We sell survey and inspection gear from a catalogue to harbour authorities, fish farms, dive schools and university labs.
They ask for a small tethered underwater inspection vehicle that one person can carry to the quay and put in by hand, to look at hulls, nets, pipes and tanks.

1. Working depth 300 m, in sea or fresh water from 0 to 25 °C; IP68.
2. At most 7.5 kg in air. It must fit our carrying case, which has 520 x 300 x 270 mm inside.
3. It moves ahead and astern, up and down, and turns on the spot. Speed ahead 2.5 knots, tether drag aside.
4. Live colour picture that can be aimed 60° to each side, 40° up and 60° down; a fixed view astern; 1,500 lm of its own light.
5. It floats level and only just, in both waters. The user changes from one to the other on the quay and opens no sealed space.
6. On-board supply of 14.8 V, giving up to 300 W. Four hours of slow inspection on a charge; overnight charging from 24 V through the tether socket.
7. It takes our tether: 6.2 mm, eight cores, bulkhead socket with an M12 x 1.5 stem, and a grip with an 8 mm shackle pin. The tether is rated at 980 N, and the vehicle should stand that pull from any direction.
8. Our console feeds a 24 V stop loop. If the button is pressed, the plug pulled or the tether parted, every drive stops and the vehicle rises.
9. A leak at one seal must not spread to other spaces, and the operator must be told of it.
10. A technician can change a battery or a drive motor at a bench without destroying any part.
11. 100 vehicles a year, at a works cost of no more than 4,000 US dollars each, with tooling included.

The designer's answer:

**Three loads: depth, weight and one hard pull**

At 300 m every sealed space carries 3 MPa. Weight comes next: a vehicle that only just floats weighs what it displaces, so 7.5 kg allows about 7.3 litres of sea water for everything. The third load is the tether's 980 N, thirteen times the weight of a 7.5 kg vehicle.

An open plate frame would protect the propellers best. But the ducts come to about 261 mm across, and two 10 mm side plates outside them fill most of the 300 mm and add about a kilogram. That breaks the mass limit. I leave the frame out: one tubular hull, two skid tubes below it, and a wing on each flank for drives and lamps. The price is that the ducts stand exposed. Left open, they would let a hand on the quay reach a turning propeller: the inlet has nearly 12 mm beside the pod, and the outlet is 57 mm wide. So a ring on the duct's spider bars the inlet, and an aluminium guard with two rings the outlet. No slot is wider than 6 mm, for which ISO 13857 asks 10 mm of distance, and the blades lie at least 13 mm behind. The thrust this costs has to be measured.

Cost decides the material of the body. Moulds for hull, wings and brackets would put hundreds of dollars on each vehicle in the first year. So the body is PVC-U from stock pipe, plate and rod, turned or milled, and solvent-cemented. That also spares a sealed screw joint at every bracket.

PVC-U alone fails at depth. A 108 mm tube with a 6 mm wall buckles near 2.4 MPa, even with its ends held round. An all-aluminium hull would hold, but then wings, brackets and saddles can't be solvent-cemented on. I take 3 mm of PVC-U over a 6061 liner. If the liner carries everything, its hoop stress is 3 x 54 / 2.45 = 66 MPa. It is 112 MPa where the bulkhead seats thin the wall to 1.45, and about 170 at the edges of the wire holes, against a yield of 276. Buckling is the real limit: as a long tube the liner would fail at about 2.4 MPa. The end flanges therefore fit into it and hold its ends round, which brings collapse to roughly twice the working pressure. Flexible epoxy fills the 0.3 mm between the tubes.

Each end has a flange with two O-rings in the hull's bore, and on a third an acrylic dome of 5 mm wall, turned from cast rod so that the wall is even. The dome sees 3 x 47 / (2 x 5) = 14 MPa. An acetal ring screws over both. Pressure seats the joint; the ring only holds it at the surface.

**Keeping it upright**

The sealed skids displace a quarter of the total volume at the very bottom, which tends to turn the vehicle over. Two 405 g battery packs in the hull would be easier to wire. But lifting them 95 mm from the skids raises the centre of gravity by 0.81 x 95 / 6.6 = 12 mm, and I estimate only 11.6 mm of stability in all. So the packs lie in the skids, on stainless keels that draw out at the tail.

From fresh water to sea, 6.4 litres gain 6.4 x 25 = 160 g of lift. Two stainless bars outside the skids, with two screws each, weigh 157 g under water. The user fits them for the sea and takes them off for fresh water. Small discs inside the skids are the builder's own trim.

**Four shafts through the wall**

Two drives push ahead from the hull's axis height, 182 mm apart, so they also steer. Two more lift. A single lift propeller on the centreline would need a tunnel through the hull and the boards. The lift pair leans out by 12°: upright on the same pods, the ducts would cut into the hull. The lean costs 2% of the lift.

At 2.5 knots, with about 0.03 m² of frontal area and a drag coefficient of 0.75, drag is ½ x 1025 x 0.0225 x 1.29² = 19 N. I expect about 22 N from each 55 mm propeller at 0.09 N m. The 500 rpm/V motor gives 0.019 N m per ampere, so that takes 5 A, and no gearing. At 8 A a motor draws 118 W. Two at full throttle with lamps and boards stay within 300 W; four don't, so the controller throttles them.

A flooded motor needs no shaft seal, but puts windings and bearings in sea water. I keep an ordinary motor dry in an aluminium pod behind two spring-energised PTFE seals. At 6,000 rpm a 4 mm shaft runs at 1.26 m/s, and with 3 MPa that makes a pv of 3.8 against the seal's 5. The polished shaft helps, but these seals will wear first. At depth the shaft is pushed in by 38 N of water pressure and up to 36 N of thrust. A clip passes this to the outboard 684 bearing and its shoulder in the cap. A sliding-disc coupling takes up misalignment between motor and shaft. The propeller runs 1 mm inside its duct. The outlet guard goes on after it, with three M2 screws through the duct's wall.

**Eyes, lamps and wires**

The pan servo hangs above the dome's centre and turns a bent yoke; the tilt servo in the yoke turns the camera. The tilting part weighs about 24 g, and even 10 mm off its axis needs 0.0024 N m of the servo's rated 0.06. Room is the harder limit: the pan servo's top corners lie 2 mm inside the dome and the flange. The rear camera is fixed to the aft bulkhead. Each lamp has three 300 lm LEDs on an aluminium holder that stands in the water.

Eight wire ways cross the hull's wall: a hollow stem for each pod, and a PVC-U spigot for each lamp and skid. Each is potted round its wires, so one flooded space stays alone. The boards sit on a sheet tray 64 mm wide, which leaves 11.5 mm beside the stems for the leads.

The body is cemented first, and the leads are drawn through and potted while the hull is empty. Lamps and motors go in next. The tray then slides in, stopping at each mouth so that its plugs are mated outside. Packs, camera head, flanges and domes follow. For service, a pack comes out at the tail once the cap is off. Two screws free a motor with its shaft and seals, and its leads are unsoldered outside the pod.

**Against the brief**

1. Depth and IP68: to be tested in a pressure chamber. The skid tubes worry me most: their 4.6 mm wall buckles near 7 MPa in a short test, but PVC-U creeps, so their strength over a whole dive has to be worked out.
2. Size: met, at 462 x 261 x 238 mm over caps, ducts and handle. Mass: met, at about 6.6 kg.
3. Movements: met. Speed: to be tested. The drives sit about 7 mm above the centre of drag, so at 2.5 knots the vehicle runs about 10° nose down. No drive corrects that; the camera's tilt does.
4. Live colour picture: to be tested through the tether. Aim: met, with 75° to each side, 45° up and 105° down, though beyond 90° the ring blocks the view. The view astern is met. Light: to be tested. The LEDs give 1,800 lm, but heat and the windows take a share, and I expect the lamps to dim themselves in water above 27 °C. Short of 1,500 lm, the LEDs must change.
5. Changeover without opening a seal: met. Float and level: to be tested in a tank.
6. 14.8 V: met. 300 W: met at 14.8 V, missed below 14.7. The controller allows each pack 10.2 A, and 2 x 10.2 x 14.8 = 302 W; at 10 A each it would be 4 W short. At 13 V it is 265 W; more needs heavier fuses and leads. Whether 300 W must last the whole charge is still to be asked of the buyer. Four hours: to be tested, since 207 Wh allows a mean of only 52 W. At 300 W it lasts some 40 minutes. Charging at 0.9 A for 7 Ah takes eight hours and more, also to be tested.
7. Socket and shackle: met, with eight pins on an M12 x 1.5 stem, and a 9 mm eye for the 8 mm pin. A pull upward or along the hull: to be tested. Straight across: missed, for whether the cemented bands of the handle saddles hold has still to be worked out. Nor are the cheeks above them shown to hold. Half of 980 N on each saddle loads a cheek with about 1.5 kN, 17 mm above the slot's floor. At 24 x 14 mm that makes 1,500 x 17 / (24 x 14² / 6) = 33 MPa; at 6.9 mm thick it would be about 130, and PVC-U bears some 50. But the slot's sharp corners raise the 33: they need a radius, and the peak there has to be worked out.
8. Stop: met, since the main switch conducts only while the loop is fed. Rising: to be tested; 30 g of lift is slow, and a length of parted tether could hold it down. Fresh water at 25 °C takes up to 6.4 x 3 = 19 g of it, and the shrinking of hull and skids at depth takes more. What is left must be worked out against the tether's weight in water, and the trim lightened to suit.
9. Leaks kept apart: to be tested, with 3 MPa on either side of each potted way. Warning: met for hull, skids and pods, missed for the lamps, which have no probe. Each lamp must get one, wired through its own potted way, which then has to be tested with the extra wires. The probe's place behind the lamp holder, and the pins and circuit that read it, have to be worked out.
10. Service: met, with fresh tape and plugs for a new battery and a soldering iron for the motor.
11. Cost: not costed yet; parts, labour and tooling have to be added up against the 4,000 dollars. Stock pipe and plate, cemented joints, no moulds, and bought motors, propellers and servos serve it.

The model below still lacks the lamp probes, the radius in the saddles' slots, and whatever more the saddles' bands may need. All three hold up its release.

design.py (build123d, millimetres) builds the pieces and their assembly, and ends with product, the parts list, where each made piece names the folder of its shop programs. Its other words: bodies: what moves as one, the first standing still; joins: how the copies of a body hold; joints: a tree, each at 0 in the pose drawn; order: each copy with the way it comes from, and how far; show: about six seconds of the product at work; yearly: how many are made in a year; spec: the ratings, loads, sizes and flows of such a product; drives: what moves each axis; tools: tool points with their payload; balances: it walks, flies, swims or balances; harnesses: wires and cables with their ends, holds and runs, cut to length. Part 1 of 3:

FILE: design.py
"""Small tethered inspection ROV for 300 m: four ducted thrusters, a pan-tilt camera, a rear camera and two lamps.

x points aft, y to starboard and z up. Round pieces are drawn about their own z, hull and skid tubes about x.
"""

import math

from build123d import *


LEAD = 0.5  # lead-in chamfer
EDGE_BREAK = 0.4  # on cut edges that a hand meets
PLAY = 0.1  # off the diameter of each sealed spigot
PORT, STARBOARD = -1, 1
SIDES = (PORT, STARBOARD)
FORE, AFT = -1, 1
ENDS = (FORE, AFT)
COARSE = {2: 0.4, 2.5: 0.45, 3: 0.5, 4: 0.7, 6: 1.0}  # ISO 261 pitches
CLEAR = {2: 2.4, 2.5: 2.9, 3: 3.4, 4: 4.5, 6: 6.6}  # ISO 273 clearance holes
GLAND = {1.5: (2.0, 1.15), 2: (2.7, 1.55), 2.5: (3.2, 1.9)}  # O-ring cord: width and depth of its gland
SUNK_HEAD = 2.24  # ISO 10642 head, in diameters

# Hull: PVC-U, reinforced by a bonded aluminium liner. At 300 m (3 MPa) the liner's hoop stress is 66 MPa, and the PVC's about 3.
# With its ends held round by the flanges, the liner alone collapses near 6.5 MPa (von Mises)
HULL_D, HULL_HALF, HULL_Z = 108, 166, 116
HULL_BORE, LINER_BORE, LINER_HALF, SEAT_D, SEAT_X = 102, 96.5, 153, 98.5, 137
STOP_D, STOP_X, LINER_PLAY, LINER_LAND_L, BOND_T, BOND_PORT_D = 100.8, 149, 0.2, 5, 0.3, 3
LINER_D, BOND_SPAN = HULL_BORE - 2 * BOND_T, (LINER_LAND_L - LINER_HALF, STOP_X - LINER_LAND_L)
BOND_FILL_X, BOND_VENT_X = -15, 133
LINER_SLACK = 0.8  # on the diameter of the liner's holes, but for the two that dowel it
RING_D, RING_W, RING_LIP, RING_EDGE = 116, 24, 3.5, 2
RING_PITCH, RING_MOUTH_L, RING_THREAD_L, HULL_THREAD_L = 1.5, 1, 12, 9
COLLAR_D, COLLAR_T, PILOT_L, FLANGE_ROOM_D, FLANGE_LEDGE = 106, 4, 3, 93, -2
PRY_GAP = 2  # all round under the collar, for two levers
FLANGE_CORD, FLANGE_GLANDS, FACE_CORD, FACE_GLAND_D = 2.5, (-6.8, -11.6), 2, 98
DOME_R, DOME_WALL, DOME_FLANGE_T, DOME_SKIRT, DOME_HEEL_R = 47, 5, 4.5, 8, 1.5
FLANGE_X = HULL_HALF + PRY_GAP
SPIGOT_L = FLANGE_X - LINER_HALF
FLANGE_BORE = 2 * (DOME_R - DOME_WALL - LEAD)
DOME_X = FLANGE_X + COLLAR_T + DOME_SKIRT
RING_X = FLANGE_X + COLLAR_T + DOME_FLANGE_T + RING_LIP - RING_W

# Hull fittings
SOCKET_X, SOCKET_D, SOCKET_H, SOCKET_THREAD, SOCKET_PITCH, SOCKET_STEM = 96, 12.5, 16, 12, 1.5, 15
BOSS_D, BOSS_SEAT, BOSS_T = 26, 52, 4
FITTING_THREAD, FITTING_PITCH, FITTING_STEM, FITTING_HEAD_D, FITTING_SEAT, FITTING_SEAT_D = 10, 1, 15, 17, 53, 19
FITTING_HOLE_D, FITTING_SPOT_D, SOCKET_HOLE_D, SOCKET_SPOT_D, NUT_SEAT = 10.2, 16.6, 12.2, 19, 48.3
FITTING_XS = DEPTH_X, THERMOMETER_X, VALVE_X = -100, -75, -50

# Wire ways: each is a tube through the joints and the hull's wall, potted, so that pods, lamps, skids and hull flood apart
WAY_D, STEM_BORE, STEM_END, STEM_THREAD_L, STEM_GLAND_Y, STEM_LEAD, BEAD_ROOM = 11, 6, 43.5, 5.5, 52.2, 0.7, (14.5, 3)
WAY_SPIGOT_BORE, LAMP_SPIGOT_L, RISER_SPIGOT_L = 7, 15, 36
POTTING = {"Stem": (STEM_BORE, 3.8, 20), "Lamp": (WAY_SPIGOT_BORE, 2.1, 14), "Riser": (WAY_SPIGOT_BORE, 4.1, 30)}  # way, wires, length
STEM_GROMMET, STEM_GROMMET_R = (STEM_BORE, 5, 4), 16.2  # it covers the edge of the pod's hole

# Handle and its saddles; heights are from the hull's axis
HANDLE_HALF, HANDLE_TOP, HANDLE_FOOT, HANDLE_T, HANDLE_EDGE = 83, 122, 56, 7.94, 1.5
HANDLE_CROWN_R, HANDLE_CORNER_R = 130, 48
GRIP_HALF, GRIP_TOP, GRIP_R = 49, 90, 18
HANDLE_EYES = ((0, 107, 9), (-35, 103, 6), (35, 103, 6), (61, 89, 6))  # x, height, diameter; the tether's grip shackles on here
HANDLE_SCREW_X, HANDLE_SCREW_Z, HANDLE_PIN_AHEAD, HANDLE_PIN_Z, HANDLE_PIN_D, HANDLE_PIN_L = 67, 66.5, 11, 61.5, 3, 35
SADDLE_FRONT, BAND_W, BAND_ANGLE, BAND_TIP_T, BAND_TOP = -16, 13, 50, 3.5, 60
BAND_VENT_D, BAND_VENT_ANGLE, BAND_VENT_PITCH = 1.5, 42, 9  # two near each tip let the cement's solvent out
CLEVIS_L, CLEVIS_W, CLEVIS_TOP, CLEVIS_ROOT_R, CLEVIS_EDGE_R, CLEVIS_COUNTERBORE = 24, 36.2, 73, 3.5, 2, (8, 3.5)  # cheeks of 14

# Skids
SKID_D, SKID_HALF, SKID_Y, CAP_H = 50, 209, 52, 22
SKID_Z = SKID_D / 2
SKID_BORE, SKID_SEAT_D, SKID_SEAT_L, SKID_THREAD, SKID_PITCH, SKID_THREAD_L = 40.8, 42, 27, 45, 1.5, 11
CAP_SPIGOT_L, CAP_CORD, CAP_GLANDS, CAP_POCKET_D, CAP_FLOOR, CAP_TAP_L = 26, 2, (-17.5, -22), 31, -6, 19
SPANNER_R, SPANNER_D, SPANNER_FLOOR = 14, 3.5, 12
TAIL_FLOOR, TAIL_SEAT = 7, 14  # the relief valve lies sunk in the tail cap
LEG_SPAN = math.hypot(SKID_Y, HULL_Z - SKID_Z)
LEG_ANGLE = math.degrees(math.atan2(SKID_Y, HULL_Z - SKID_Z))
LEG_GAP = LEG_SPAN - HULL_D / 2 - SKID_D / 2
BRACKET_X, BRACKET_L, BRACKET_T, BRACKET_HOLE_D, BRACKET_HOLE_PITCH, BRACKET_HOLE_EDGE = 94, 84, 16, 15, 19, 0.8
RISER_OFFSET = (BRACKET_L - BRACKET_T) / 2  # way for the battery leads
RISER_X = BRACKET_X + RISER_OFFSET

# Battery and trim; heights are from the skid's axis. The pack is 37.6 across, and the pipe's bore 39.4 at its least
CAP_END = SKID_HALF - CAP_SPIGOT_L
CELL_D, PACK_L, PACK_X, STRIP_SIZE, STRIP_XS = 18.8, 277, -169, (25, 12, 15.5), (-140, 60)
KEEL_W, KEEL_T, KEEL_HALF, ROD_L, ROD_XS = 11, 6.35, CAP_END - 0.5, 25, (126, 174)  # a finger draws the keel out by its aft rod
KEEL_Z = -math.sqrt(SKID_BORE**2 - KEEL_W**2) / 2
KEEL_TOP = KEEL_Z + KEEL_T
WEIGHT_D, WEIGHT_T = 29, 3.04
# The weights are the builder's trim, set once for 30 g of lift in fresh water. All eight (120 g) suit the thinnest pipe, as drawn, and two the thickest
FORE_WEIGHTS, AFT_WEIGHTS = 2, 2  # in each skid
# For sea water a wet bar is screwed to a rail low on each skid's inner flank; the two weigh 157 g in the sea
BALLAST_L, BALLAST_W, BALLAST_T, BALLAST_SCREW_X, BALLAST_ANGLE, RAIL_T = 200, 12, 4.76, 70, 23, 8
RAIL_TOP = SKID_D / 2 + RAIL_T

# Wings and lamps
WING_NOSE, WING_TAIL, WING_T, WING_TIP, WING_ROOT_R = -143, 92, 16, 84, 6
WING_LIP = 1  # the root's blend ends in this step, not in a feather edge
LAMP_Y, LAMP_D, BLEND_FROM, BLEND_TO = 75, 32, -123, -95
LAMP_SEAT_D, LAMP_SEAT_L, LAMP_THREAD, LAMP_PITCH, LAMP_THREAD_TO, LAMP_ROOM_TO = 25, 11, 20, 1.5, 22.5, 30
LAMP_WAY_D, LAMP_WAY_X = 6, -117.5
HOLDER_HEAD_L, HOLDER_STEM_L, HOLDER_BACK_D, HOLDER_BACK_L, HOLDER_GLANDS, SMALL_CORD = 14, 20, 13, 7, (-3.5, -7.5), 1.5
LED_ROOM_D, LED_FLOOR, LED_TAP_L, KEY_HOLE_D, KEY_HOLE_L, KEY_HOLE_R = 19, -2, 5, 2.5, 3, 7.5
LED_BOARD_D, LED_BOARD_T, LED_SCREW_R, LED_WAY_D, GROMMET_BORE, GROMMET_L = 18.4, 1.0, 6.4, 5.5, 4.5, 10
LED_SCREWS = [Rot(0, 0, 120 * k) * Pos(LED_SCREW_R, 0) for k in range(3)]
WINDOW_D, WINDOW_SEAT, WINDOW_FLANGE_T, WINDOW_FACE_D = 26, 2.5, 6.5, 24
WINDOW_FOOT_D, WINDOW_GLAND, WINDOW_LEAD_D, WINDOW_LEAD_L = 22, 3.6, 27, 1.5
BEZEL_THREAD, BEZEL_PITCH, BEZEL_L, BEZEL_SLOT = 28, 1, 5, (2, 1)
BEZEL_Z = WINDOW_SEAT + WINDOW_FLANGE_T

# Thrusters; z runs from the pod's closed end toward the propeller, x toward the hull
LIFT_Y, LIFT_DROP, LIFT_CANT = 77, 47, 12
DRIVE_X, DRIVE_Y = 33, 91
POD_D, POD_L = 36, 69
POD_FLOOR, POD_BORE, POD_ROOM_D, POD_ROOM, POD_SEAL_TOP, POD_MOUTH_D, WAY_Z = 3, 32, 33, (7, 49), 62, 33, 44
POD_SCREW_Z, POD_SCREW_ANGLE, POD_TAP_L = 65.2, 60, 5.5
BAFFLE_D, BAFFLE_SPAN, BAFFLE_HOLE_D, BAFFLE_HOLE_R, BAFFLE_HOLE_LEAN = 28.4, (32, 35), 1.7, 15.45, 3  # the drill leans to clear the seal bore
LIFT_STEM_Y = LIFT_Y + LIFT_DROP * math.tan(math.radians(LIFT_CANT))  # where the stem's axis meets the pod's
MOTOR_D, MOTOR_Z, MOTOR_FACE, MOTOR_BASE_T, STATOR_D = 27.8, 7, 35, 5, 22
MOTOR_HOLES = [(r * math.cos(math.radians(a)), r * math.sin(math.radians(a))) for r, a in ((8, 45), (9.5, 135), (8, 225), (9.5, 315))]  # 16 x 19 motor face
MOUNT_PLATE_T, MOUNT_WAIST_D, MOUNT_RIM_Z, MOUNT_WELL_D, MOUNT_NOTCH_D, MOUNT_NOTCH_R = 2.5, 18, 49, 6, 8, 13.2
REGISTER_D, REGISTER_TOP, MOUNT_SCREW_Z, MOUNT_SCREW_R, MOUNT_TAP_L = 27, 55.5, 53, 15.6, 5
HUB_D, HUB_L, TONGUE_W, TONGUE_H, DISC_T, DISC_Z, DISC_FLOAT = 9.5, 4.5, 2.5, 1.5, 4, 41.5, 0.2
GLAND_CAP_Z, GLAND_CAP_TOP, GLAND_CAP_ROUND, GLAND_CAP_GLANDS, NOSE_D, NOSE_TOP = 51, 72, 2.8, (57.7, 60.6), 16, 77
BEARING_D, BEARING_W, BEARING_ZS, BEARING_LAND_D, BEARING_PRESS = 9, 4, (51, 63), 7.8, 0.01
SEAL_D, SEAL_W, BACKING_T, BACKING_BORE, BACKING_ZS = 12, 3.5, 1, 4.2, (68, 72.5)
SHAFT_D, SHAFT_Z, SHAFT_TOP, SHAFT_THREAD_L, FLAT_DEPTH, FLAT_L = 4, 45.7, 114.5, 14, 0.5, 4
SHAFT_END_D, CONE_Z, CONE_L, THRUST_COLLAR_D, THRUST_COLLAR_T = 3, 80, 1.5, 12, 2.5
ANODE_T = 3  # a zinc washer between the propeller's nut and a nut of its own, so that the drive doesn't hang on it
CLIP_GROOVE_D, CLIP_T, CLIP_GROOVE_W = 3.2, 0.6, 0.65  # DIN 6799
CLIP_GROOVES = (BEARING_ZS[0] - CLIP_GROOVE_W, BEARING_ZS[1] + BEARING_W)
SPIDER_HUB_D, SPIDER_T, SPIDER_EYE_D, SPIDER_SCREW_R, SPIDER_TAP_L = 29, 7, 7, 10.8, 6.5
NOSE_RELIEF = 0.3  # over the cap's nose and its seals, so that the spider seats only on the face round its screws
SPIDER_POCKET_TOP = NOSE_TOP + NOSE_RELIEF
ARM_W, ARM_PAD_W, ARM_PAD_L, ARM_ROOT_R, ARM_TAP_L = 2.4, 4.6, 7.5, 3, 5
DUCT_Z, DUCT_L, DUCT_MOUTH_D, DUCT_EXIT_D, DUCT_SEAT_D, DUCT_THROAT_D = 71, 45, 64, 60.5, 59.6, 57
DUCT_SEAT_L, DUCT_THROAT_FROM = 9, 20
DUCT_SCREW_Z, DUCT_SCREW_R = GLAND_CAP_TOP + SPIDER_T / 2, 31.7
# Finger guards: no slot is wider than 6, and the blades lie at least 13 behind. Rings are given by their inner diameters
GUARD_Z, GUARD_HUB_D, GUARD_EYE_D, GUARD_POCKET = DUCT_Z + DUCT_L - 0.5 - SPIDER_T, 17, 9, (14, 2)  # the pocket clears the anode by 1
INLET_RING_D, OUTLET_RING_DS, GUARD_RING_W, GUARD_RING_L = 45.6, (28.7, 42.8), 1.2, 5
GUARD_SCREW_Z, GUARD_SCREW_R = GUARD_Z + SPIDER_T / 2, 30.2
PROP_D, PROP_PITCH, PROP_BLADES, PROP_HUB_D, PROP_NOSE_D, PROP_TOP, BLADE_Z = 55, 44, 3, 14, 12, 102.5, 95
PROP_Z = CONE_Z + THRUST_COLLAR_T
BLADE_SECTIONS = ((3.5, 14, 2.6, 0), (11, 21, 2.0, 1), (18, 25, 1.5, 2.5), (23.5, 21, 1.1, 4), (27.2, 7, 0.7, 5))  # radius, chord, thickness, rake

# Tray and boards; heights are from the hull's axis
# Nothing on or above the tray is wider than its deck: this leaves a cable way of 11.5 beside the stems' mouths, where the leads turn up in 7.2
PLATE_T, SHEET_T, TRAY_W, TRAY_UNDER = 1.9, 2.28, 64, -4
TRAY_FLOAT = 0.5  # play between the bulkheads and the liner's shoulders
TRAY_TOP = TRAY_UNDER + PLATE_T
TAB_W, TAB_TOP, TAB_SCREW_Z = 12, 11, 6
TAB_Y = (TRAY_W - TAB_W) / 2
RIB_XS, RIB_T, RIB_LEG_W, RIB_TAP_L, RIB_GAP = (VALVE_X, 20), 8, 8, 7.5, 0.5
RIB_SCREW_Y = (TRAY_W - RIB_LEG_W) / 2
RIB_BRIDGE, RIB_NOTCHES = -23, ((18, -43), (10.6, -30))  # width and top of the ways for the nuts' corners and for the stems
HATCH_X, HATCH_SIZE, LEAD_HOLE_X, LEAD_HOLE_YS, LEAD_HOLE_SIZE = -16, (16, 46), 39, (-7, 7, -21, 21), (10, 10)
TRAY_WINDOW_X, TRAY_WINDOW_SIZE, RIB_HOLE, RIB_HOLE_D = -78, (92, 34), (18, -33), 12
TIE_BRIDGES, TIE_SPAN, TIE_SLOT = [(10, 0), (58, 0)], 6, (6, 2.4)
BOARD_T, BOARD_W, BOARD_HOLE_D, BOARD_SCREW_Y, BOARD_CORNER_R, STANDOFF_L, CLINCH_D = 1.6, 56, 3.2, 23.5, 2, 8, 4.2
CONTROL_SPAN, CONTROL_SCREW_XS = (-136, -32), (-128, -37)
POWER_SPAN, POWER_SCREW_XS, POWER_W, POWER_NOTCH = (0, 112), (5, 70), 84, (31, 14)
TETHER_SPAN, TETHER_SCREW_XS, TETHER_NOTCH = (-136, -42), (-120, -46), (10, 11)
ESC_X, ESC_SIZE, ESC_YS, ESC_PAD_T = 78, (42, 13, 5.6), (-7, 7, -25, 25), 3
ESC_SOCKET_X, ESC_SOCKET_SIZE, LEAD_PAD_PITCH, LEAD_PAD_HOLE_D = 37, (7, 12.6, 7.5), 5.4, 1.75
CLAMP_X, CLAMP_SCREW_Y, CLAMP_W, CLAMP_POST_L = 92, 16, 16, 10
CLAMP_Z = TRAY_UNDER + CLAMP_POST_L
ESC_Z = CLAMP_Z - ESC_SIZE[2]  # the bar squeezes the thermal pad by 0.5
UPPER_DECK, LOWER_DECK = TRAY_UNDER + STANDOFF_L, TRAY_TOP - STANDOFF_L
BULKHEAD_D = SEAT_D - 0.5
BULKHEAD_X = SEAT_X + PLATE_T
VIDEO_WINDOW, SERVO_WINDOWS, PLUG_WINDOW_SIZE = (-8, 4), ((-16, -14), (16, -14)), (16, 14)
REAR_WINDOW, FINGER_HOLE_D, FINGER_HOLE_R = (0, -2), 22, 34
PACK_PLUG_Y, SERVO_PLUG_Y, SENSOR_PLUG_X = 20.3, 15, -130
TETHER_PLUG_X, LAMP_PLUG_X, REAR_VIDEO_PLUG, DRIVE_LINK_Y, DATA_LINK_Y, POWER_LINK_Y = -112, -111, (-104, 11), -9, -10, 9.5
DRIVE_LINK = ["+5V", "+5V", "GND", "GND", "PWM1", "PWM2", "PWM3", "PWM4", "VSENSE", "ALARM", "SCL", "SDA"]
POWER_LINK = ["VAUX", "VAUX", "GND", "GND", "ON", "CHG"]
DATA_LINK = ["GND", "TX", "RX", "TALK", "VIEW", "DIM"]
TETHER = ["A", "B", "VIDEO_P", "VIDEO_N", "RUN", "RUN_RETURN", "GND", "CHG"]
SENSOR_BUS = ["+3V3", "SCL", "SDA", "GND"]
FORE_SENSE = [*SENSOR_BUS, *SENSOR_BUS, "LEAK7", "GND"]
AFT_SENSE = [net for signal in ("HEAT2", "LEAK4", "LEAK6", "LEAK8", "LEAK5", "LEAK2", "LEAK3", "LEAK1", "HEAT1") for net in (signal, "GND")]
PROBE_SIZE, PROBE_HULL_X, PROBE_SKID_X, PROBE_POD_R = (5, 8, 2.5), 126, 146, 12.8
CONDUIT_D, CONDUIT_BORE, CONDUIT_L = 1.8, 1.6, 22  # it keeps a probe's wires off the motor's bell
CONDUIT = ((POD_ROOM_D - CONDUIT_D) / 2, 0, POD_ROOM[0] + 2)
SACHET_SIZE, SACHET_Z = (36, 18, 6), -25

# Camera head; it hangs from its pan servo, and its sizes are from the dome's centre with z down
CAMERA_W, CAMERA_BOARD_X, CAMERA_HOLES, LENS_D, LENS_L, LENS_MOUNT_L = 28, -8, 22, 14, 23, 4
CAMERA_SOCKET_DOWN, CAMERA_SOCKET_H, POST_L = 8, 4.2, 15
SERVO_CASE, SERVO_AXIS_IN, SERVO_NECK, SERVO_EAR_Z, SERVO_EAR_T = (20, 8, 15), 5.5, 3, 7.5, 1
SERVO_HOLES, HORN_L, HORN_W, HORN_T, HORN_HOLE, HORN_SCREW_Z = (-8, 17), 12, 5, 2, 4, 2
SERVO_MIDDLE = SERVO_CASE[0] / 2 - SERVO_AXIS_IN
STRAP_W, YOKE_FLOOR, YOKE_TOE, YOKE_TOP = 15, -19, -8, 21
CRADLE_SIDE, CRADLE_TOE, CRADLE_NOTCH = 15.8, -5, (14, 15)
CRADLE_BACK = CAMERA_BOARD_X + BOARD_T + POST_L
YOKE_SIDE = CRADLE_SIDE + SHEET_T + SERVO_EAR_Z
SHELF_TOP, SHELF_TOE = YOKE_FLOOR - SHEET_T - SERVO_EAR_Z, -12
SHELF_BACK, SHELF_LEG_TOP, SHELF_SCREW_ZS = DOME_X - BULKHEAD_X, -11.5, (-23, -16)
PAN_SWING, TILT_UP, TILT_TRAVEL, TILT_POSE = 75, 45, 150, 25


# ---------------------------------------------------------------- features

ON_BASE = (Align.CENTER, Align.CENTER, Align.MIN)
UNDER_TOP = (Align.CENTER, Align.CENTER, Align.MAX)


def at(origin, z, x=None):
    """A place whose z points along z."""
    return Plane(origin, x_dir=x, z_dir=z).location


def minor(d, pitch):
    """Bore for a female thread."""
    return d - pitch


def relief(d, pitch):
    """Diameter of a male thread's relief groove."""
    return d - 1.6 * pitch


def spin(points, plane=Plane.XZ, mode=Mode.ADD):
    """Revolves an outline of (diameter, place along the axis)."""
    with BuildSketch(plane) as outline:
        with BuildLine():
            Polyline([(d / 2, z) for d, z in points], close=True)
        make_face()
    revolve(outline.sketch, Axis(plane.origin, plane.y_dir), mode=mode)


def rod(d, z0, z1, mode=Mode.ADD):
    with Locations((0, 0, z0)):
        Cylinder(d / 2, z1 - z0, align=ON_BASE, mode=mode)


def bore(d, z0, z1):
    rod(d, z0, z1, Mode.SUBTRACT)


def groove(root_d, z0, z1):
    spin([(root_d, z0), (root_d + 8, z0), (root_d + 8, z1), (root_d, z1)], mode=Mode.SUBTRACT)


def glands(bore_d, cord, places):
    """O-ring grooves on a spigot that seals in bore_d."""
    width, depth = GLAND[cord]
    for z in places:
        groove(bore_d - 2 * depth, z - width / 2, z + width / 2)


def tap_drill_depth(d, length):
    return length + 3 * COARSE[d]


def tapped(d, length):
    """A blind tapped hole down from the present place."""
    bore(d, -length, 1)
    bore(minor(d, COARSE[d]), -tap_drill_depth(d, length), 0)


def sunk(d, length):
    """A clearance hole for a countersunk screw whose top lies at the present place."""
    bore(CLEAR[d], -length, 0)
    with Locations((0, 0, LEAD)):
        Cone(d / 2, SUNK_HEAD * d / 2 + LEAD, (SUNK_HEAD - 1) * d / 2 + LEAD, align=UNDER_TOP, mode=Mode.SUBTRACT)


def angle_section(plane, corner, toe, top, t):
    """Section of a sheet bent square at an inner radius t: inner corner (u, v), one leg to u = toe, the other to v = top."""
    u, v = corner
    outer = (u + math.copysign(t, u - toe), v + math.copysign(t, v - top))
    with BuildSketch(plane) as section:
        with BuildLine():
            FilletPolyline((toe, v), corner, (u, top), radius=t)
            FilletPolyline((toe, outer[1]), outer, (outer[0], top), radius=2 * t)
            Line((toe, v), (toe, outer[1]))
            Line((u, top), (outer[0], top))
        make_face()
    return section.sketch


# ---------------------------------------------------------------- places, from the middle of the hull


def lift_place(side):
    cant = math.radians(LIFT_CANT)
    return at((0, side * LIFT_Y, -LIFT_DROP), (0, side * math.sin(cant), math.cos(cant)), (0, -side * math.cos(cant), math.sin(cant)))


def drive_place(side):
    return at((DRIVE_X, side * DRIVE_Y, 0), (1, 0, 0), (0, -side, 0))


def lamp_place(side):
    return at((WING_NOSE, side * LAMP_Y, 0), (-1, 0, 0), (0, 0, side))


def leg_place(side, down):
    """On the line from the hull's axis to a skid's, z toward the hull."""
    return Rot(side * LEG_ANGLE, 0, 0) * Pos(0, 0, -down)


def ballast_place(side):
    """On a skid's axis, z inboard and down."""
    angle = math.radians(BALLAST_ANGLE)
    return at((0, side * SKID_Y, SKID_Z - HULL_Z), (0, -side * math.cos(angle), -math.sin(angle)), (1, 0, 0))


def fitting_place(x):
    return at((x, 0, -FITTING_SEAT), (0, 0, -1), (1, 0, 0))


def way_place(x, side, y):
    """On a wire way through a wing, z outward."""
    return at((x, side * y, 0), (0, side, 0), (0, 0, 1))


def riser_place(side, down):
    """On the wire way through an aft bracket, z toward the skid."""
    return Pos(RISER_X, 0, 0) * leg_place(side, down) * Rot(180, 0, 0)


def radial(angle, r, z):
    """On a round piece, z outward."""
    return Rot(0, 0, angle) * at((r, 0, z), (1, 0, 0))


def way_mouths(r):
    """The eight wire ways, at a distance from the hull's axis."""
    return [*[way_place(x, side, r) for x in (*STEM_XS, LAMP_WAY_X) for side in SIDES], *[riser_place(side, r) for side in SIDES]]


STEM_XS = (0, DRIVE_X + WAY_Z)
POD_SCREW_ANGLES, MOUNT_SCREW_ANGLES = [side * POD_SCREW_ANGLE for side in SIDES], (0, 180)
LINER_WAY_DS = [WAY_D + LINER_SLACK] * 6 + [WAY_D + PLAY] * 2  # the risers' spigots are the dowels
BOND_PORTS = [at((x, 0, up * LINER_D / 2), (0, 0, up)) for x, up in ((BOND_FILL_X, -1), (-BOND_VENT_X, 1), (BOND_VENT_X, 1))]
BAFFLE_HOLE = Pos(BAFFLE_HOLE_R, 0, BAFFLE_SPAN[1]) * Rot(0, -BAFFLE_HOLE_LEAN, 0)
BAND_VENTS = [Rot(side * BAND_VENT_ANGLE, 0, 0) * Pos(SADDLE_FRONT + (BAND_W + end * BAND_VENT_PITCH) / 2, 0, BAND_TOP) for side in SIDES for end in ENDS]
HANDLE_HOLES = [
    *HANDLE_EYES,
    *[(end * HANDLE_SCREW_X, HANDLE_SCREW_Z, CLEAR[4]) for end in ENDS],
    *[(end * HANDLE_SCREW_X - HANDLE_PIN_AHEAD, HANDLE_PIN_Z, HANDLE_PIN_D + 2 * PLAY) for end in ENDS],
]
HANDLE_MOUTHS = [(at((x, height, side * HANDLE_T / 2), (0, 0, side)), d) for side in SIDES for x, height, d in HANDLE_HOLES]
BRACKET_MOUTHS = [at((k * BRACKET_HOLE_PITCH, side * BRACKET_T / 2, 0), (0, side, 0)) for side in SIDES for k in (-1, 0, 1)]
BALLAST_SCREWS = [(end * BALLAST_SCREW_X, 0) for end in ENDS]

# ---------------------------------------------------------------- hull


def make_hull():
    """A low rib, just short of the aft flange, stops the liner."""
    half = [(HULL_BORE, HULL_HALF - 2), (HULL_BORE + 1.4, HULL_HALF), (relief(HULL_D, RING_PITCH), HULL_HALF), (HULL_D, HULL_HALF - 1.2)]
    stop = [(HULL_BORE, STOP_X), (STOP_D, STOP_X), (STOP_D, LINER_HALF - LEAD), (HULL_BORE, LINER_HALF - LEAD)]
    with BuildPart() as hull:
        spin(half + [(d, -x) for d, x in reversed(half)] + stop, Plane.ZX)
        with Locations(way_mouths(0)):
            bore(WAY_D, 0, HULL_D)
        with Locations([way_place(x, side, HULL_D / 2) for x in STEM_XS for side in SIDES]):
            Cone(WAY_D / 2, WAY_D / 2 + STEM_LEAD, STEM_LEAD, align=UNDER_TOP, mode=Mode.SUBTRACT)
        with Locations((SOCKET_X, 0, 0)):
            bore(SOCKET_HOLE_D, 0, HULL_D)
            bore(BOSS_D + 2 * PLAY, BOSS_SEAT, HULL_D)
        with Locations([fitting_place(x) for x in FITTING_XS]):
            bore(FITTING_SEAT_D, 0, HULL_D)
            bore(FITTING_HOLE_D, -FITTING_SEAT, 0)
    return hull.part


def bond_line(outer):
    """Outline of the room between the liner's two lands, out to a diameter."""
    (fore, aft), land = BOND_SPAN, HULL_BORE - LINER_PLAY
    return [(outer, fore), (land, fore), (LINER_D, fore + 1), (LINER_D, aft - 1), (land, aft), (outer, aft)]


def liner_holes():
    for mouth, d in zip(way_mouths(0), LINER_WAY_DS):
        with Locations(mouth):
            bore(d, 0, HULL_D)
    with Locations((SOCKET_X, 0, 0)):
        bore(SOCKET_HOLE_D + LINER_SLACK, 0, HULL_D)
    with Locations([(x, 0, 0) for x in FITTING_XS]):
        bore(FITTING_HOLE_D + LINER_SLACK, -HULL_D, 0)


def make_hull_liner():
    """Two narrow lands centre it. The aft one butts on the hull's rib, and a neck goes on through the rib to the flange."""
    land, neck = HULL_BORE - LINER_PLAY, STOP_D - LINER_PLAY
    half = [(LINER_BORE, SEAT_X), (SEAT_D, SEAT_X), (SEAT_D, LINER_HALF)]
    outside = [(neck - 0.4, LINER_HALF), (neck, LINER_HALF - LEAD), (neck, STOP_X), (land - 0.3, STOP_X), (land, STOP_X - 1), (land, 1 - LINER_HALF), (land - 0.6, -LINER_HALF)]
    with BuildPart() as liner:
        spin(half + outside + [(d, -x) for d, x in reversed(half)], Plane.ZX)
        spin(bond_line(HULL_D), Plane.ZX, Mode.SUBTRACT)
        with Locations(at((SEAT_X, 0, 0), (1, 0, 0), (0, 0, 1))):
            bore(SEAT_D, -TRAY_FLOAT, 0)
        liner_holes()
        with Locations([way_place(x, side, 0) for x in STEM_XS for side in SIDES]):
            bore(FITTING_SPOT_D, 0, NUT_SEAT)
        with Locations((SOCKET_X, 0, 0)):
            bore(SOCKET_SPOT_D, 0, NUT_SEAT)
        with Locations([(x, 0, 0) for x in FITTING_XS]):
            bore(FITTING_SPOT_D, -NUT_SEAT, 0)
        with Locations(BOND_PORTS):
            Hole(BOND_PORT_D / 2, LINER_D - LINER_BORE)
    return liner.part


def make_liner_bond():
    """Flexible resin: a change of 25 K shears it by about 1.2 MPa at its ends."""
    with BuildPart() as bond:
        spin(bond_line(HULL_BORE), Plane.ZX)
        liner_holes()
    return bond.part


def make_end_flange():
    """It seals in the PVC, butts on the liner and holds its end round. The dome's whole wall stands on the face inside the gland."""
    spigot, pilot, tip = HULL_BORE - PLAY, SEAT_D - PLAY, -SPIGOT_L - PILOT_L
    width, depth = GLAND[FACE_CORD]
    with BuildPart() as flange:
        spin([
            (FLANGE_ROOM_D, tip), (pilot - 2 * LEAD, tip), (pilot, tip + LEAD), (pilot, -SPIGOT_L), (spigot - 0.6, -SPIGOT_L), (spigot, LEAD - SPIGOT_L),
            (spigot, 0), (COLLAR_D, 0), (COLLAR_D, COLLAR_T - LEAD), (COLLAR_D - 2 * LEAD, COLLAR_T), (FLANGE_BORE + 2 * LEAD, COLLAR_T),
            (FLANGE_BORE, COLLAR_T - LEAD), (FLANGE_BORE, 0), (FLANGE_ROOM_D, FLANGE_LEDGE),
        ])
        glands(HULL_BORE, FLANGE_CORD, FLANGE_GLANDS)
        with BuildSketch(Plane.XY.offset(COLLAR_T)):
            Circle((FACE_GLAND_D + width) / 2)
            Circle((FACE_GLAND_D - width) / 2, mode=Mode.SUBTRACT)
        extrude(amount=-depth, mode=Mode.SUBTRACT)
    return flange.part


def make_dome():
    inner = DOME_R - DOME_WALL
    with BuildPart() as dome:
        with BuildSketch(Plane.XZ):
            with BuildLine():
                Polyline((inner, DOME_SKIRT), (inner, 0), (COLLAR_D / 2, 0), (COLLAR_D / 2, DOME_FLANGE_T))
                FilletPolyline((COLLAR_D / 2, DOME_FLANGE_T), (DOME_R, DOME_FLANGE_T), (DOME_R, DOME_SKIRT), radius=DOME_HEEL_R)
                CenterArc((0, DOME_SKIRT), DOME_R, 0, 90)
                CenterArc((0, DOME_SKIRT), inner, 0, 90)
                Line((0, DOME_SKIRT + inner), (0, DOME_SKIRT + DOME_R))
            make_face()
        revolve(axis=Axis.Z)
    return dome.part


def make_clamp_ring():
    lip_d, lip_z, pilot = 2 * DOME_R + 1, RING_W - RING_LIP, minor(HULL_D, RING_PITCH)
    with BuildPart() as ring:
        spin([
            (pilot, 0), (RING_D - 2 * LEAD, 0), (RING_D, LEAD), (RING_D, RING_W - RING_EDGE), (RING_D - 2 * RING_EDGE, RING_W),
            (lip_d + 2 * LEAD, RING_W), (lip_d, RING_W - LEAD), (lip_d, lip_z + 1), (lip_d + 2, lip_z), (pilot, lip_z),
        ])
        bore(HULL_D, 0, RING_THREAD_L)
        bore(HULL_D + 0.6, 0, RING_MOUTH_L)
        bore(HULL_D + 0.6, RING_THREAD_L, RING_THREAD_L + 2 * RING_PITCH)
    return ring.part


def make_socket_boss():
    with BuildPart() as boss:
        spin([(SOCKET_HOLE_D, 0), (BOSS_D, 0), (BOSS_D, BOSS_T - 1), (BOSS_D - 2, BOSS_T), (SOCKET_HOLE_D, BOSS_T)])
    return boss.part


def way_spigot(length):
    """A PVC-U tube that is cemented through a joint: it dowels the pieces, and carries the wires across."""
    outer = WAY_D - PLAY
    with BuildPart() as spigot:
        spin([(WAY_SPIGOT_BORE, 0), (outer - 2 * LEAD, 0), (outer, LEAD), (outer, length - LEAD), (outer - 2 * LEAD, length), (WAY_SPIGOT_BORE, length)])
    return spigot.part


def make_lamp_spigot():
    return way_spigot(LAMP_SPIGOT_L)


def make_riser_spigot():
    return way_spigot(RISER_SPIGOT_L)


def wing_edge(x):
    """Centre (y) and radius of the wing's round edge, which swells into the lamp housing."""
    t = min(max((x - BLEND_FROM) / (BLEND_TO - BLEND_FROM), 0), 1)
    ease = t * t * (3 - 2 * t)
    return LAMP_Y + (WING_TIP - WING_T / 2 - LAMP_Y) * ease, (LAMP_D + (WING_T - LAMP_D) * ease) / 2


def wing_root(x):
    """Centre (y, z) of the blend from the wing's top into the hull, and the lip where it ends."""
    reach, z = HULL_D / 2 + WING_LIP + WING_ROOT_R, wing_edge(x)[1] + WING_ROOT_R
    centre = Vector(math.sqrt(reach**2 - z**2), z)
    return centre, centre * (1 - WING_ROOT_R / reach)


def wing_section(x):
    (y, r), (centre, lip) = wing_edge(x), wing_root(x)
    with BuildSketch(Plane.YZ.offset(x)) as section:
        with BuildLine():
            for up in SIDES:
                Line((y, up * r), (centre.X, up * r))
                TangentArc((centre.X, up * r), (lip.X, up * lip.Y), tangent=(-1, 0))
            Polyline(lip, (LINER_BORE / 2, lip.Y), (LINER_BORE / 2, -lip.Y), (lip.X, -lip.Y))
            ThreePointArc((y, -r), (y + r, 0), (y, r))
        make_face()
    return section.sketch


def make_starboard_wing():
    with BuildPart() as wing:
        extrude(wing_section(WING_NOSE), BLEND_FROM - WING_NOSE, dir=(1, 0, 0))
        loft([wing_section(BLEND_FROM + (BLEND_TO - BLEND_FROM) * k / 10) for k in range(11)])
        extrude(wing_section(BLEND_TO), WING_TAIL - BLEND_TO, dir=(1, 0, 0))
        with Locations(at((0, 0, 0), (1, 0, 0), (0, 0, 1))):
            bore(HULL_D, -HULL_HALF, HULL_HALF)
        with Locations(lift_place(STARBOARD) * Rot(0, 0, 180)):
            bore(POD_D, 0, POD_L)
        with Locations(drive_place(STARBOARD) * Rot(0, 0, 180)):
            bore(POD_D, -DRIVE_X, POD_L)
        with Locations(lamp_place(STARBOARD)):
            bore(LAMP_SEAT_D, -LAMP_SEAT_L, 0)
            bore(LAMP_THREAD, -LAMP_THREAD_TO, 0)
            bore(minor(LAMP_THREAD, LAMP_PITCH), -LAMP_ROOM_TO, 0)
            Cone(LAMP_SEAT_D / 2, LAMP_SEAT_D / 2 + LEAD, LEAD, align=UNDER_TOP, mode=Mode.SUBTRACT)
        with Locations(way_place(LAMP_WAY_X, STARBOARD, 0)):
            bore(LAMP_WAY_D, 0, LAMP_Y)
            bore(WAY_D, 0, NUT_SEAT + LAMP_SPIGOT_L)
        for x, y in zip(STEM_XS, (LIFT_STEM_Y, DRIVE_Y)):
            with Locations(way_place(x, STARBOARD, 0)):
                bore(WAY_D, 0, y)
                bore(BEAD_ROOM[0], y - POD_D / 2 - BEAD_ROOM[1], y)
    return wing.part


def make_port_wing():
    starboard = make_starboard_wing()
    with BuildPart() as wing:
        mirror(starboard, Plane.XZ)
    return wing.part


# ---------------------------------------------------------------- handle


def handle_outline():
    with BuildSketch() as outline:
        with Locations((0, HANDLE_TOP - HANDLE_CROWN_R)):
            Circle(HANDLE_CROWN_R)
        with Locations((0, HANDLE_FOOT)):
            Rectangle(2 * HANDLE_HALF, HANDLE_TOP, align=(Align.CENTER, Align.MIN), mode=Mode.INTERSECT)
        fillet(outline.vertices().group_by(Axis.Y)[-1], HANDLE_CORNER_R)
        RectangleRounded(2 * GRIP_HALF, 2 * GRIP_TOP, GRIP_R, mode=Mode.SUBTRACT)
    return outline.sketch


def make_handle():
    with BuildPart() as handle:
        extrude(handle_outline(), HANDLE_T / 2, both=True)
        fillet([e for e in handle.edges() if abs(e.center().Z) > HANDLE_T / 4], HANDLE_EDGE)
        for mouth, d in HANDLE_MOUTHS:
            with Locations(mouth):
                CounterSinkHole(d / 2, d / 2 + EDGE_BREAK, counter_sink_angle=90)
    return handle.part


def clevis_outline():
    with BuildSketch() as outline:
        Rectangle(CLEVIS_W, CLEVIS_TOP, align=(Align.CENTER, Align.MIN))
        fillet(outline.vertices().group_by(Axis.Y)[-1], CLEVIS_EDGE_R)
        Circle(HULL_D / 2, mode=Mode.SUBTRACT)
    return outline.sketch


def saddle_outline():
    """The band and its clevis as seen along the hull."""
    tips = [Vector(0, HULL_D / 2).rotate(Axis.Z, side * BAND_ANGLE) for side in SIDES]
    crests = [tip * (1 + 2 * BAND_TIP_T / HULL_D) for tip in tips]
    with BuildSketch() as outline:
        with BuildLine():
            ThreePointArc(tips[0], (0, HULL_D / 2), tips[1])
            ThreePointArc(crests[0], (0, BAND_TOP), crests[1])
            for tip, crest in zip(tips, crests):
                Line(tip, crest)
        make_face()
        add(clevis_outline())
        fillet([v for v in outline.vertices() if HANDLE_FOOT < v.Y < BAND_TOP], CLEVIS_ROOT_R)
    return outline.sketch


def make_handle_saddle():
    with BuildPart() as saddle:
        for outline, length in ((clevis_outline(), CLEVIS_L), (saddle_outline(), BAND_W)):
            extrude(Plane.YZ.offset(SADDLE_FRONT) * outline, length, dir=(1, 0, 0))
        with Locations((0, 0, HANDLE_FOOT)):
            Box(2 * CLEVIS_L, HANDLE_T + 2 * PLAY, CLEVIS_TOP, align=ON_BASE, mode=Mode.SUBTRACT)
        with Locations(at((0, -CLEVIS_W / 2, HANDLE_SCREW_Z), (0, -1, 0))):
            bore(CLEVIS_COUNTERBORE[0], -CLEVIS_COUNTERBORE[1], CLEVIS_W)
            Hole(CLEAR[4] / 2)
        with Locations(at((-HANDLE_PIN_AHEAD, 0, HANDLE_PIN_Z), (0, 1, 0))):
            Hole(HANDLE_PIN_D / 2)
        with Locations(BAND_VENTS):
            bore(BAND_VENT_D, HULL_BORE / 2 - BAND_TOP, 0)
    return saddle.part


# ---------------------------------------------------------------- skids


def make_skid_bracket():
    with BuildPart() as bracket:
        with BuildSketch():
            SlotOverall(BRACKET_L, BRACKET_T)
        extrude(amount=LEG_GAP, both=True)
        for d, way in ((HULL_D, 1), (SKID_D, -1)):
            with Locations(at((0, 0, way * (LEG_GAP + d) / 2), (1, 0, 0), (0, 1, 0))):
                bore(d, -BRACKET_L, BRACKET_L)
        with Locations(BRACKET_MOUTHS):
            CounterSinkHole(BRACKET_HOLE_D / 2, BRACKET_HOLE_D / 2 + BRACKET_HOLE_EDGE, counter_sink_angle=90)
        with Locations((RISER_OFFSET, 0)):
            Hole(WAY_D / 2)
    return bracket.part


def make_skid_tube():
    thread_end, seat_end = SKID_HALF - SKID_THREAD_L, SKID_HALF - SKID_SEAT_L
    run_out = thread_end - 2 * SKID_PITCH
    half = [
        (SKID_BORE, seat_end), (SKID_SEAT_D, seat_end), (SKID_SEAT_D, run_out - 1.5), (minor(SKID_THREAD, SKID_PITCH), run_out),
        (SKID_THREAD + 0.4, run_out), (SKID_THREAD + 0.4, thread_end), (SKID_THREAD, thread_end), (SKID_THREAD, SKID_HALF), (SKID_D, SKID_HALF),
    ]
    with BuildPart() as tube:
        spin(half + [(d, -x) for d, x in reversed(half)], Plane.ZX)
        with Locations((RISER_X, 0)):
            bore(WAY_D, 0, SKID_D)
    return tube.part


def cap_body(floor):
    """What both caps of a skid share: the round head, the threaded and sealed spigot, and a pocket up to floor."""
    spigot, root = SKID_SEAT_D - PLAY, relief(SKID_THREAD, SKID_PITCH)
    with BuildSketch(Plane.XZ) as head:
        with BuildLine():
            Polyline((0, CAP_H), (0, 0), (SKID_D / 2, 0))
            TangentArc((0, CAP_H), (SKID_D / 2, 0), tangent=(1, 0))
        make_face()
    revolve(head.sketch, Axis.Z)
    spin([
        (0, -CAP_SPIGOT_L), (spigot - 2 * LEAD, -CAP_SPIGOT_L), (spigot, 1 - CAP_SPIGOT_L), (spigot, -SKID_THREAD_L - SKID_PITCH),
        (SKID_THREAD, -SKID_THREAD_L), (SKID_THREAD, 0), (0, 0),
    ])
    groove(root, -2 * SKID_PITCH, 0)
    glands(SKID_SEAT_D, CAP_CORD, CAP_GLANDS)
    bore(CAP_POCKET_D, -CAP_SPIGOT_L, floor)
    with PolarLocations(SPANNER_R, 2):
        bore(SPANNER_D, SPANNER_FLOOR, CAP_H)


def make_skid_cap():
    with BuildPart() as cap:
        cap_body(CAP_FLOOR)
        with Locations(at((0, 0, CAP_FLOOR), (0, 0, -1))):
            tapped(6, CAP_TAP_L)
    return cap.part


def make_tail_cap():
    with BuildPart() as cap:
        cap_body(TAIL_FLOOR)
        bore(FITTING_HOLE_D, TAIL_FLOOR, CAP_H)
        bore(FITTING_SEAT_D, TAIL_SEAT, CAP_H)
    return cap.part


def make_keel():
    """It carries the pack on the skid's floor, as low as weight can lie, and butts on either cap in a knock."""
    with BuildPart() as keel:
        with BuildSketch():
            RectangleRounded(2 * KEEL_HALF, KEEL_W, 2)
            with Locations([(x, 0) for x in ROD_XS]):
                Circle(3, mode=Mode.SUBTRACT)
        extrude(amount=KEEL_T)
    return keel.part


def make_trim_weight():
    with BuildPart() as weight:
        rod(WEIGHT_D, 0, WEIGHT_T)
        bore(CLEAR[6], 0, WEIGHT_T)
    return weight.part


def make_ballast_rail():
    with BuildPart() as rail:
        with BuildSketch():
            SlotOverall(BALLAST_L, BALLAST_W)
            with Locations(BALLAST_SCREWS):
                Circle(2, mode=Mode.SUBTRACT)
        extrude(amount=RAIL_TOP)
        with Locations(at((0, 0, 0), (1, 0, 0), (0, 1, 0))):
            bore(SKID_D, -BALLAST_L, BALLAST_L)
    return rail.part


def make_sea_ballast():
    with BuildPart() as bar:
        with BuildSketch():
            SlotOverall(BALLAST_L, BALLAST_W)
            with Locations(BALLAST_SCREWS):
                Circle(CLEAR[4] / 2, mode=Mode.SUBTRACT)
        extrude(amount=BALLAST_T)
    return bar.part


# ---------------------------------------------------------------- thruster


def make_motor_pod():
    """The mouth is wider than the cap's O-rings, so they pass its screw holes untouched; the room lets the leads lie beside the motor on its way in.
    The baffle comes within 0.3 of the motor's fixed base, and shuts the leads out of the bell's room."""
    (low, high), (under, over) = POD_ROOM, BAFFLE_SPAN
    with BuildPart() as pod:
        spin([
            (0, 0), (POD_D - 2, 0), (POD_D, 1), (POD_D, POD_L), (POD_MOUTH_D + 0.6, POD_L), (POD_MOUTH_D, POD_L - LEAD),
            (POD_MOUTH_D, POD_SEAL_TOP + 1.5), (POD_BORE, POD_SEAL_TOP), (POD_BORE, high), (POD_ROOM_D, high),
            (POD_ROOM_D, over), (BAFFLE_D, over), (BAFFLE_D, under), (POD_ROOM_D, under),
            (POD_ROOM_D, low), (POD_BORE, low), (POD_BORE, POD_FLOOR), (0, POD_FLOOR),
        ], Plane.YZ)
        with Locations(BAFFLE_HOLE):
            bore(BAFFLE_HOLE_D, under - over - LEAD, LEAD)
        with Locations(radial(0, 0, WAY_Z)):
            bore(STEM_BORE, 0, POD_D)
        with Locations([radial(angle, POD_D / 2, POD_SCREW_Z) for angle in POD_SCREW_ANGLES]):
            sunk(2.5, POD_TAP_L)
    return pod.part


def pod_stem(pod_y, cant):
    """The hollow stud that is welded to a pod, and bolts it through the wing to the hull; z runs outward from its threaded end, x toward the propeller's end of the pod."""
    shank, length = WAY_D - PLAY, pod_y - STEM_END
    with BuildPart() as stem:
        spin([
            (STEM_BORE + 2 * LEAD, 0), (relief(FITTING_THREAD, FITTING_PITCH), 0), (FITTING_THREAD, 0.8), (FITTING_THREAD, STEM_THREAD_L + 0.7),
            (shank, STEM_THREAD_L + 1.5), (shank, length), (STEM_BORE, length), (STEM_BORE, LEAD),
        ])
        glands(WAY_D, SMALL_CORD, [STEM_GLAND_Y - STEM_END])
        with Locations(Pos(0, 0, length) * Rot(0, 90 - cant, 0) * Rot(0, 0, 180)):
            bore(POD_D, -POD_D, POD_D)
    return stem.part


def make_lift_stem():
    return pod_stem(LIFT_STEM_Y, LIFT_CANT)


def make_drive_stem():
    return pod_stem(DRIVE_Y, 0)

def make_motor_mount():
    """A spool that hangs the motor from the shaft cap. Its waist takes the leads' spare turn, and brings the motor's heat to the cap
    and the pod, through thermal grease: 1.2 K/W to the water, or 29 K at full throttle."""
    rim, way, floor = POD_BORE - PLAY, HUB_D + 1, MOTOR_FACE + MOUNT_PLATE_T
    with BuildPart() as mount:
        spin([
            (way, MOTOR_FACE), (MOTOR_D, MOTOR_FACE), (MOTOR_D, floor), (MOUNT_WAIST_D, floor), (MOUNT_WAIST_D, MOUNT_RIM_Z),
            (rim - 2 * LEAD, MOUNT_RIM_Z), (rim, MOUNT_RIM_Z + LEAD), (rim, REGISTER_TOP), (REGISTER_D + 0.6, REGISTER_TOP),
            (REGISTER_D, REGISTER_TOP - 0.3), (REGISTER_D, GLAND_CAP_Z), (way, GLAND_CAP_Z),
        ], Plane.YZ)
        with Locations(MOTOR_HOLES):
            bore(CLEAR[3], MOTOR_FACE, floor)
            bore(MOUNT_WELL_D, floor, REGISTER_TOP)
        with Locations((0, -MOUNT_NOTCH_R)):
            bore(MOUNT_NOTCH_D, MOTOR_FACE, floor)
        with Locations([radial(angle, MOUNT_SCREW_R, MOUNT_SCREW_Z) for angle in MOUNT_SCREW_ANGLES]):
            sunk(2, 3)
    return mount.part


def make_shaft_cap():
    register, spigot, land, shoulder = REGISTER_D - PLAY / 2, POD_BORE - PLAY, POD_MOUTH_D - PLAY, REGISTER_TOP + 0.2
    with BuildPart() as cap:
        rod(POD_D, POD_L, GLAND_CAP_TOP)
        fillet(cap.edges().sort_by(Axis.Z)[-1], GLAND_CAP_ROUND)
        spin([
            (0, GLAND_CAP_Z), (register - 0.6, GLAND_CAP_Z), (register, GLAND_CAP_Z + 0.3), (register, shoulder), (spigot - 0.6, shoulder), (spigot, shoulder + 0.3),
            (spigot, POD_SEAL_TOP + 0.2), (land, POD_SEAL_TOP + 1.7), (land, POD_L), (NOSE_D, POD_L), (NOSE_D, NOSE_TOP - LEAD), (NOSE_D - 2 * LEAD, NOSE_TOP), (0, NOSE_TOP),
        ], Plane.YZ)
        glands(POD_BORE, SMALL_CORD, GLAND_CAP_GLANDS)
        (lower, upper), seat, ledge = BEARING_ZS, BEARING_D - BEARING_PRESS, BACKING_ZS[0]
        spin([
            (0, lower), (BEARING_D + 0.6, lower), (seat, lower + 0.3), (seat, lower + BEARING_W), (BEARING_LAND_D, lower + BEARING_W),
            (BEARING_LAND_D, upper), (seat, upper), (seat, ledge - 0.3), (BEARING_D + 0.6, ledge), (SEAL_D, ledge),
            (SEAL_D, NOSE_TOP - 0.8), (SEAL_D + 0.6, NOSE_TOP), (0, NOSE_TOP),
        ], mode=Mode.SUBTRACT)
        with Locations((0, 0, GLAND_CAP_TOP)), PolarLocations(SPIDER_SCREW_R, 4):
            tapped(2.5, SPIDER_TAP_L)
        with Locations([radial(angle, land / 2, POD_SCREW_Z) for angle in POD_SCREW_ANGLES]):
            tapped(2.5, POD_TAP_L)
        with Locations([radial(angle, register / 2, MOUNT_SCREW_Z) for angle in MOUNT_SCREW_ANGLES]):
            tapped(2, MOUNT_TAP_L)
    return cap.part


def make_seal_backing():
    """It carries a seal's back to within 0.1 of the shaft."""
    with BuildPart() as backing:
        rod(SEAL_D - PLAY / 2, 0, BACKING_T)
        bore(BACKING_BORE, 0, BACKING_T)
    return backing.part


def make_propeller_shaft():
    """Thread and flat lie 0.5 under the journal, so the seals' lips touch only the polished cone on their way on."""
    with BuildPart() as shaft:
        spin([
            (0, SHAFT_Z), (SHAFT_D - 0.6, SHAFT_Z), (SHAFT_D, SHAFT_Z + 0.3), (SHAFT_D, CONE_Z), (SHAFT_END_D, CONE_Z + CONE_L),
            (SHAFT_END_D, SHAFT_TOP - 0.3), (SHAFT_END_D - 0.6, SHAFT_TOP), (0, SHAFT_TOP),
        ])
        for z in CLIP_GROOVES:
            groove(CLIP_GROOVE_D, z, z + CLIP_GROOVE_W)
        for d, z, length in ((SHAFT_D, SHAFT_Z, FLAT_L), (SHAFT_END_D, PROP_Z - LEAD, SHAFT_TOP)):
            with Locations((d - FLAT_DEPTH, 0, z)):
                Box(d, d, length, align=ON_BASE, mode=Mode.SUBTRACT)
    return shaft.part


def make_thrust_collar():
    """It seats on the shaft's cone, and is the propeller's shoulder."""
    eye = SHAFT_END_D + PLAY
    with BuildPart() as collar:
        spin([
            (SHAFT_D, 0), (THRUST_COLLAR_D - 2 * LEAD, 0), (THRUST_COLLAR_D, LEAD), (THRUST_COLLAR_D, THRUST_COLLAR_T),
            (eye, THRUST_COLLAR_T), (eye, CONE_L * (SHAFT_D - eye) / (SHAFT_D - SHAFT_END_D)),
        ])
    return collar.part


def finger_ring(d, z):
    """A thin ring that keeps fingers out of a duct's mouth."""
    outer, top = d + 2 * GUARD_RING_W, z + GUARD_RING_L
    spin([(d, z), (outer, z), (outer, top), (d, top)], Plane.YZ)


def spider_outline(hub_d, seat_d, z):
    """A hub with three arms that reach a duct's wall."""
    reach = (seat_d - PLAY) / 2
    pad = reach - ARM_PAD_L
    half = [(0, ARM_W / 2), (pad - 3, ARM_W / 2), (pad, ARM_PAD_W / 2), (reach + 1, ARM_PAD_W / 2)]
    with BuildSketch(Plane.XY.offset(z)) as outline:
        Circle(hub_d / 2)
        with PolarLocations(0, 3):
            Polygon([(x, -y) for x, y in half] + half[::-1], align=None)
        Circle(reach, mode=Mode.INTERSECT)
        fillet([v for v in outline.vertices() if math.hypot(v.X, v.Y) < pad - 1], ARM_ROOT_R)
    return outline.sketch


def make_duct_spider():
    top = GLAND_CAP_TOP + SPIDER_T
    with BuildPart() as spider:
        extrude(spider_outline(SPIDER_HUB_D, DUCT_SEAT_D, GLAND_CAP_TOP), SPIDER_T)
        finger_ring(INLET_RING_D, GLAND_CAP_TOP)
        bore(NOSE_D + PLAY, GLAND_CAP_TOP, SPIDER_POCKET_TOP)
        bore(SPIDER_EYE_D, GLAND_CAP_TOP, top)
        with Locations((0, 0, top)), PolarLocations(SPIDER_SCREW_R, 4):
            sunk(2.5, SPIDER_T)
        with PolarLocations(0, 3), Locations(at(((DUCT_SEAT_D - PLAY) / 2, 0, DUCT_SCREW_Z), (1, 0, 0))):
            tapped(2, ARM_TAP_L)
    return spider.part


def make_duct():
    top, edge = DUCT_Z + DUCT_L, EDGE_BREAK
    with BuildPart() as duct:
        spin([
            (DUCT_SEAT_D + 1.6, DUCT_Z), (DUCT_MOUTH_D - 2 * edge, DUCT_Z), (DUCT_MOUTH_D, DUCT_Z + edge), (DUCT_MOUTH_D, DUCT_Z + 2),
            (DUCT_EXIT_D, top - edge), (DUCT_EXIT_D - 2 * edge, top), (DUCT_THROAT_D + 2 * edge, top), (DUCT_THROAT_D, top - edge),
            (DUCT_THROAT_D, DUCT_Z + DUCT_THROAT_FROM), (DUCT_SEAT_D, DUCT_Z + DUCT_SEAT_L), (DUCT_SEAT_D, DUCT_Z + 1),
        ], Plane.YZ)
        with PolarLocations(0, 3), Locations([at((r, 0, z), (1, 0, 0)) for r, z in ((DUCT_SCREW_R, DUCT_SCREW_Z), (GUARD_SCREW_R, GUARD_SCREW_Z))]):
            sunk(2, ARM_PAD_L)
    return duct.part


def make_duct_guard():
    """It bars the outlet, and comes off for the propeller."""
    top = GUARD_Z + SPIDER_T
    with BuildPart() as guard:
        extrude(spider_outline(GUARD_HUB_D, DUCT_THROAT_D, GUARD_Z), SPIDER_T)
        for d in OUTLET_RING_DS:
            finger_ring(d, top - GUARD_RING_L)
        bore(GUARD_EYE_D, GUARD_Z, top)
        bore(GUARD_POCKET[0], GUARD_Z, GUARD_Z + GUARD_POCKET[1])
        with PolarLocations(0, 3), Locations(at(((DUCT_THROAT_D - PLAY) / 2, 0, GUARD_SCREW_Z), (1, 0, 0))):
            tapped(2, ARM_TAP_L)
    return guard.part
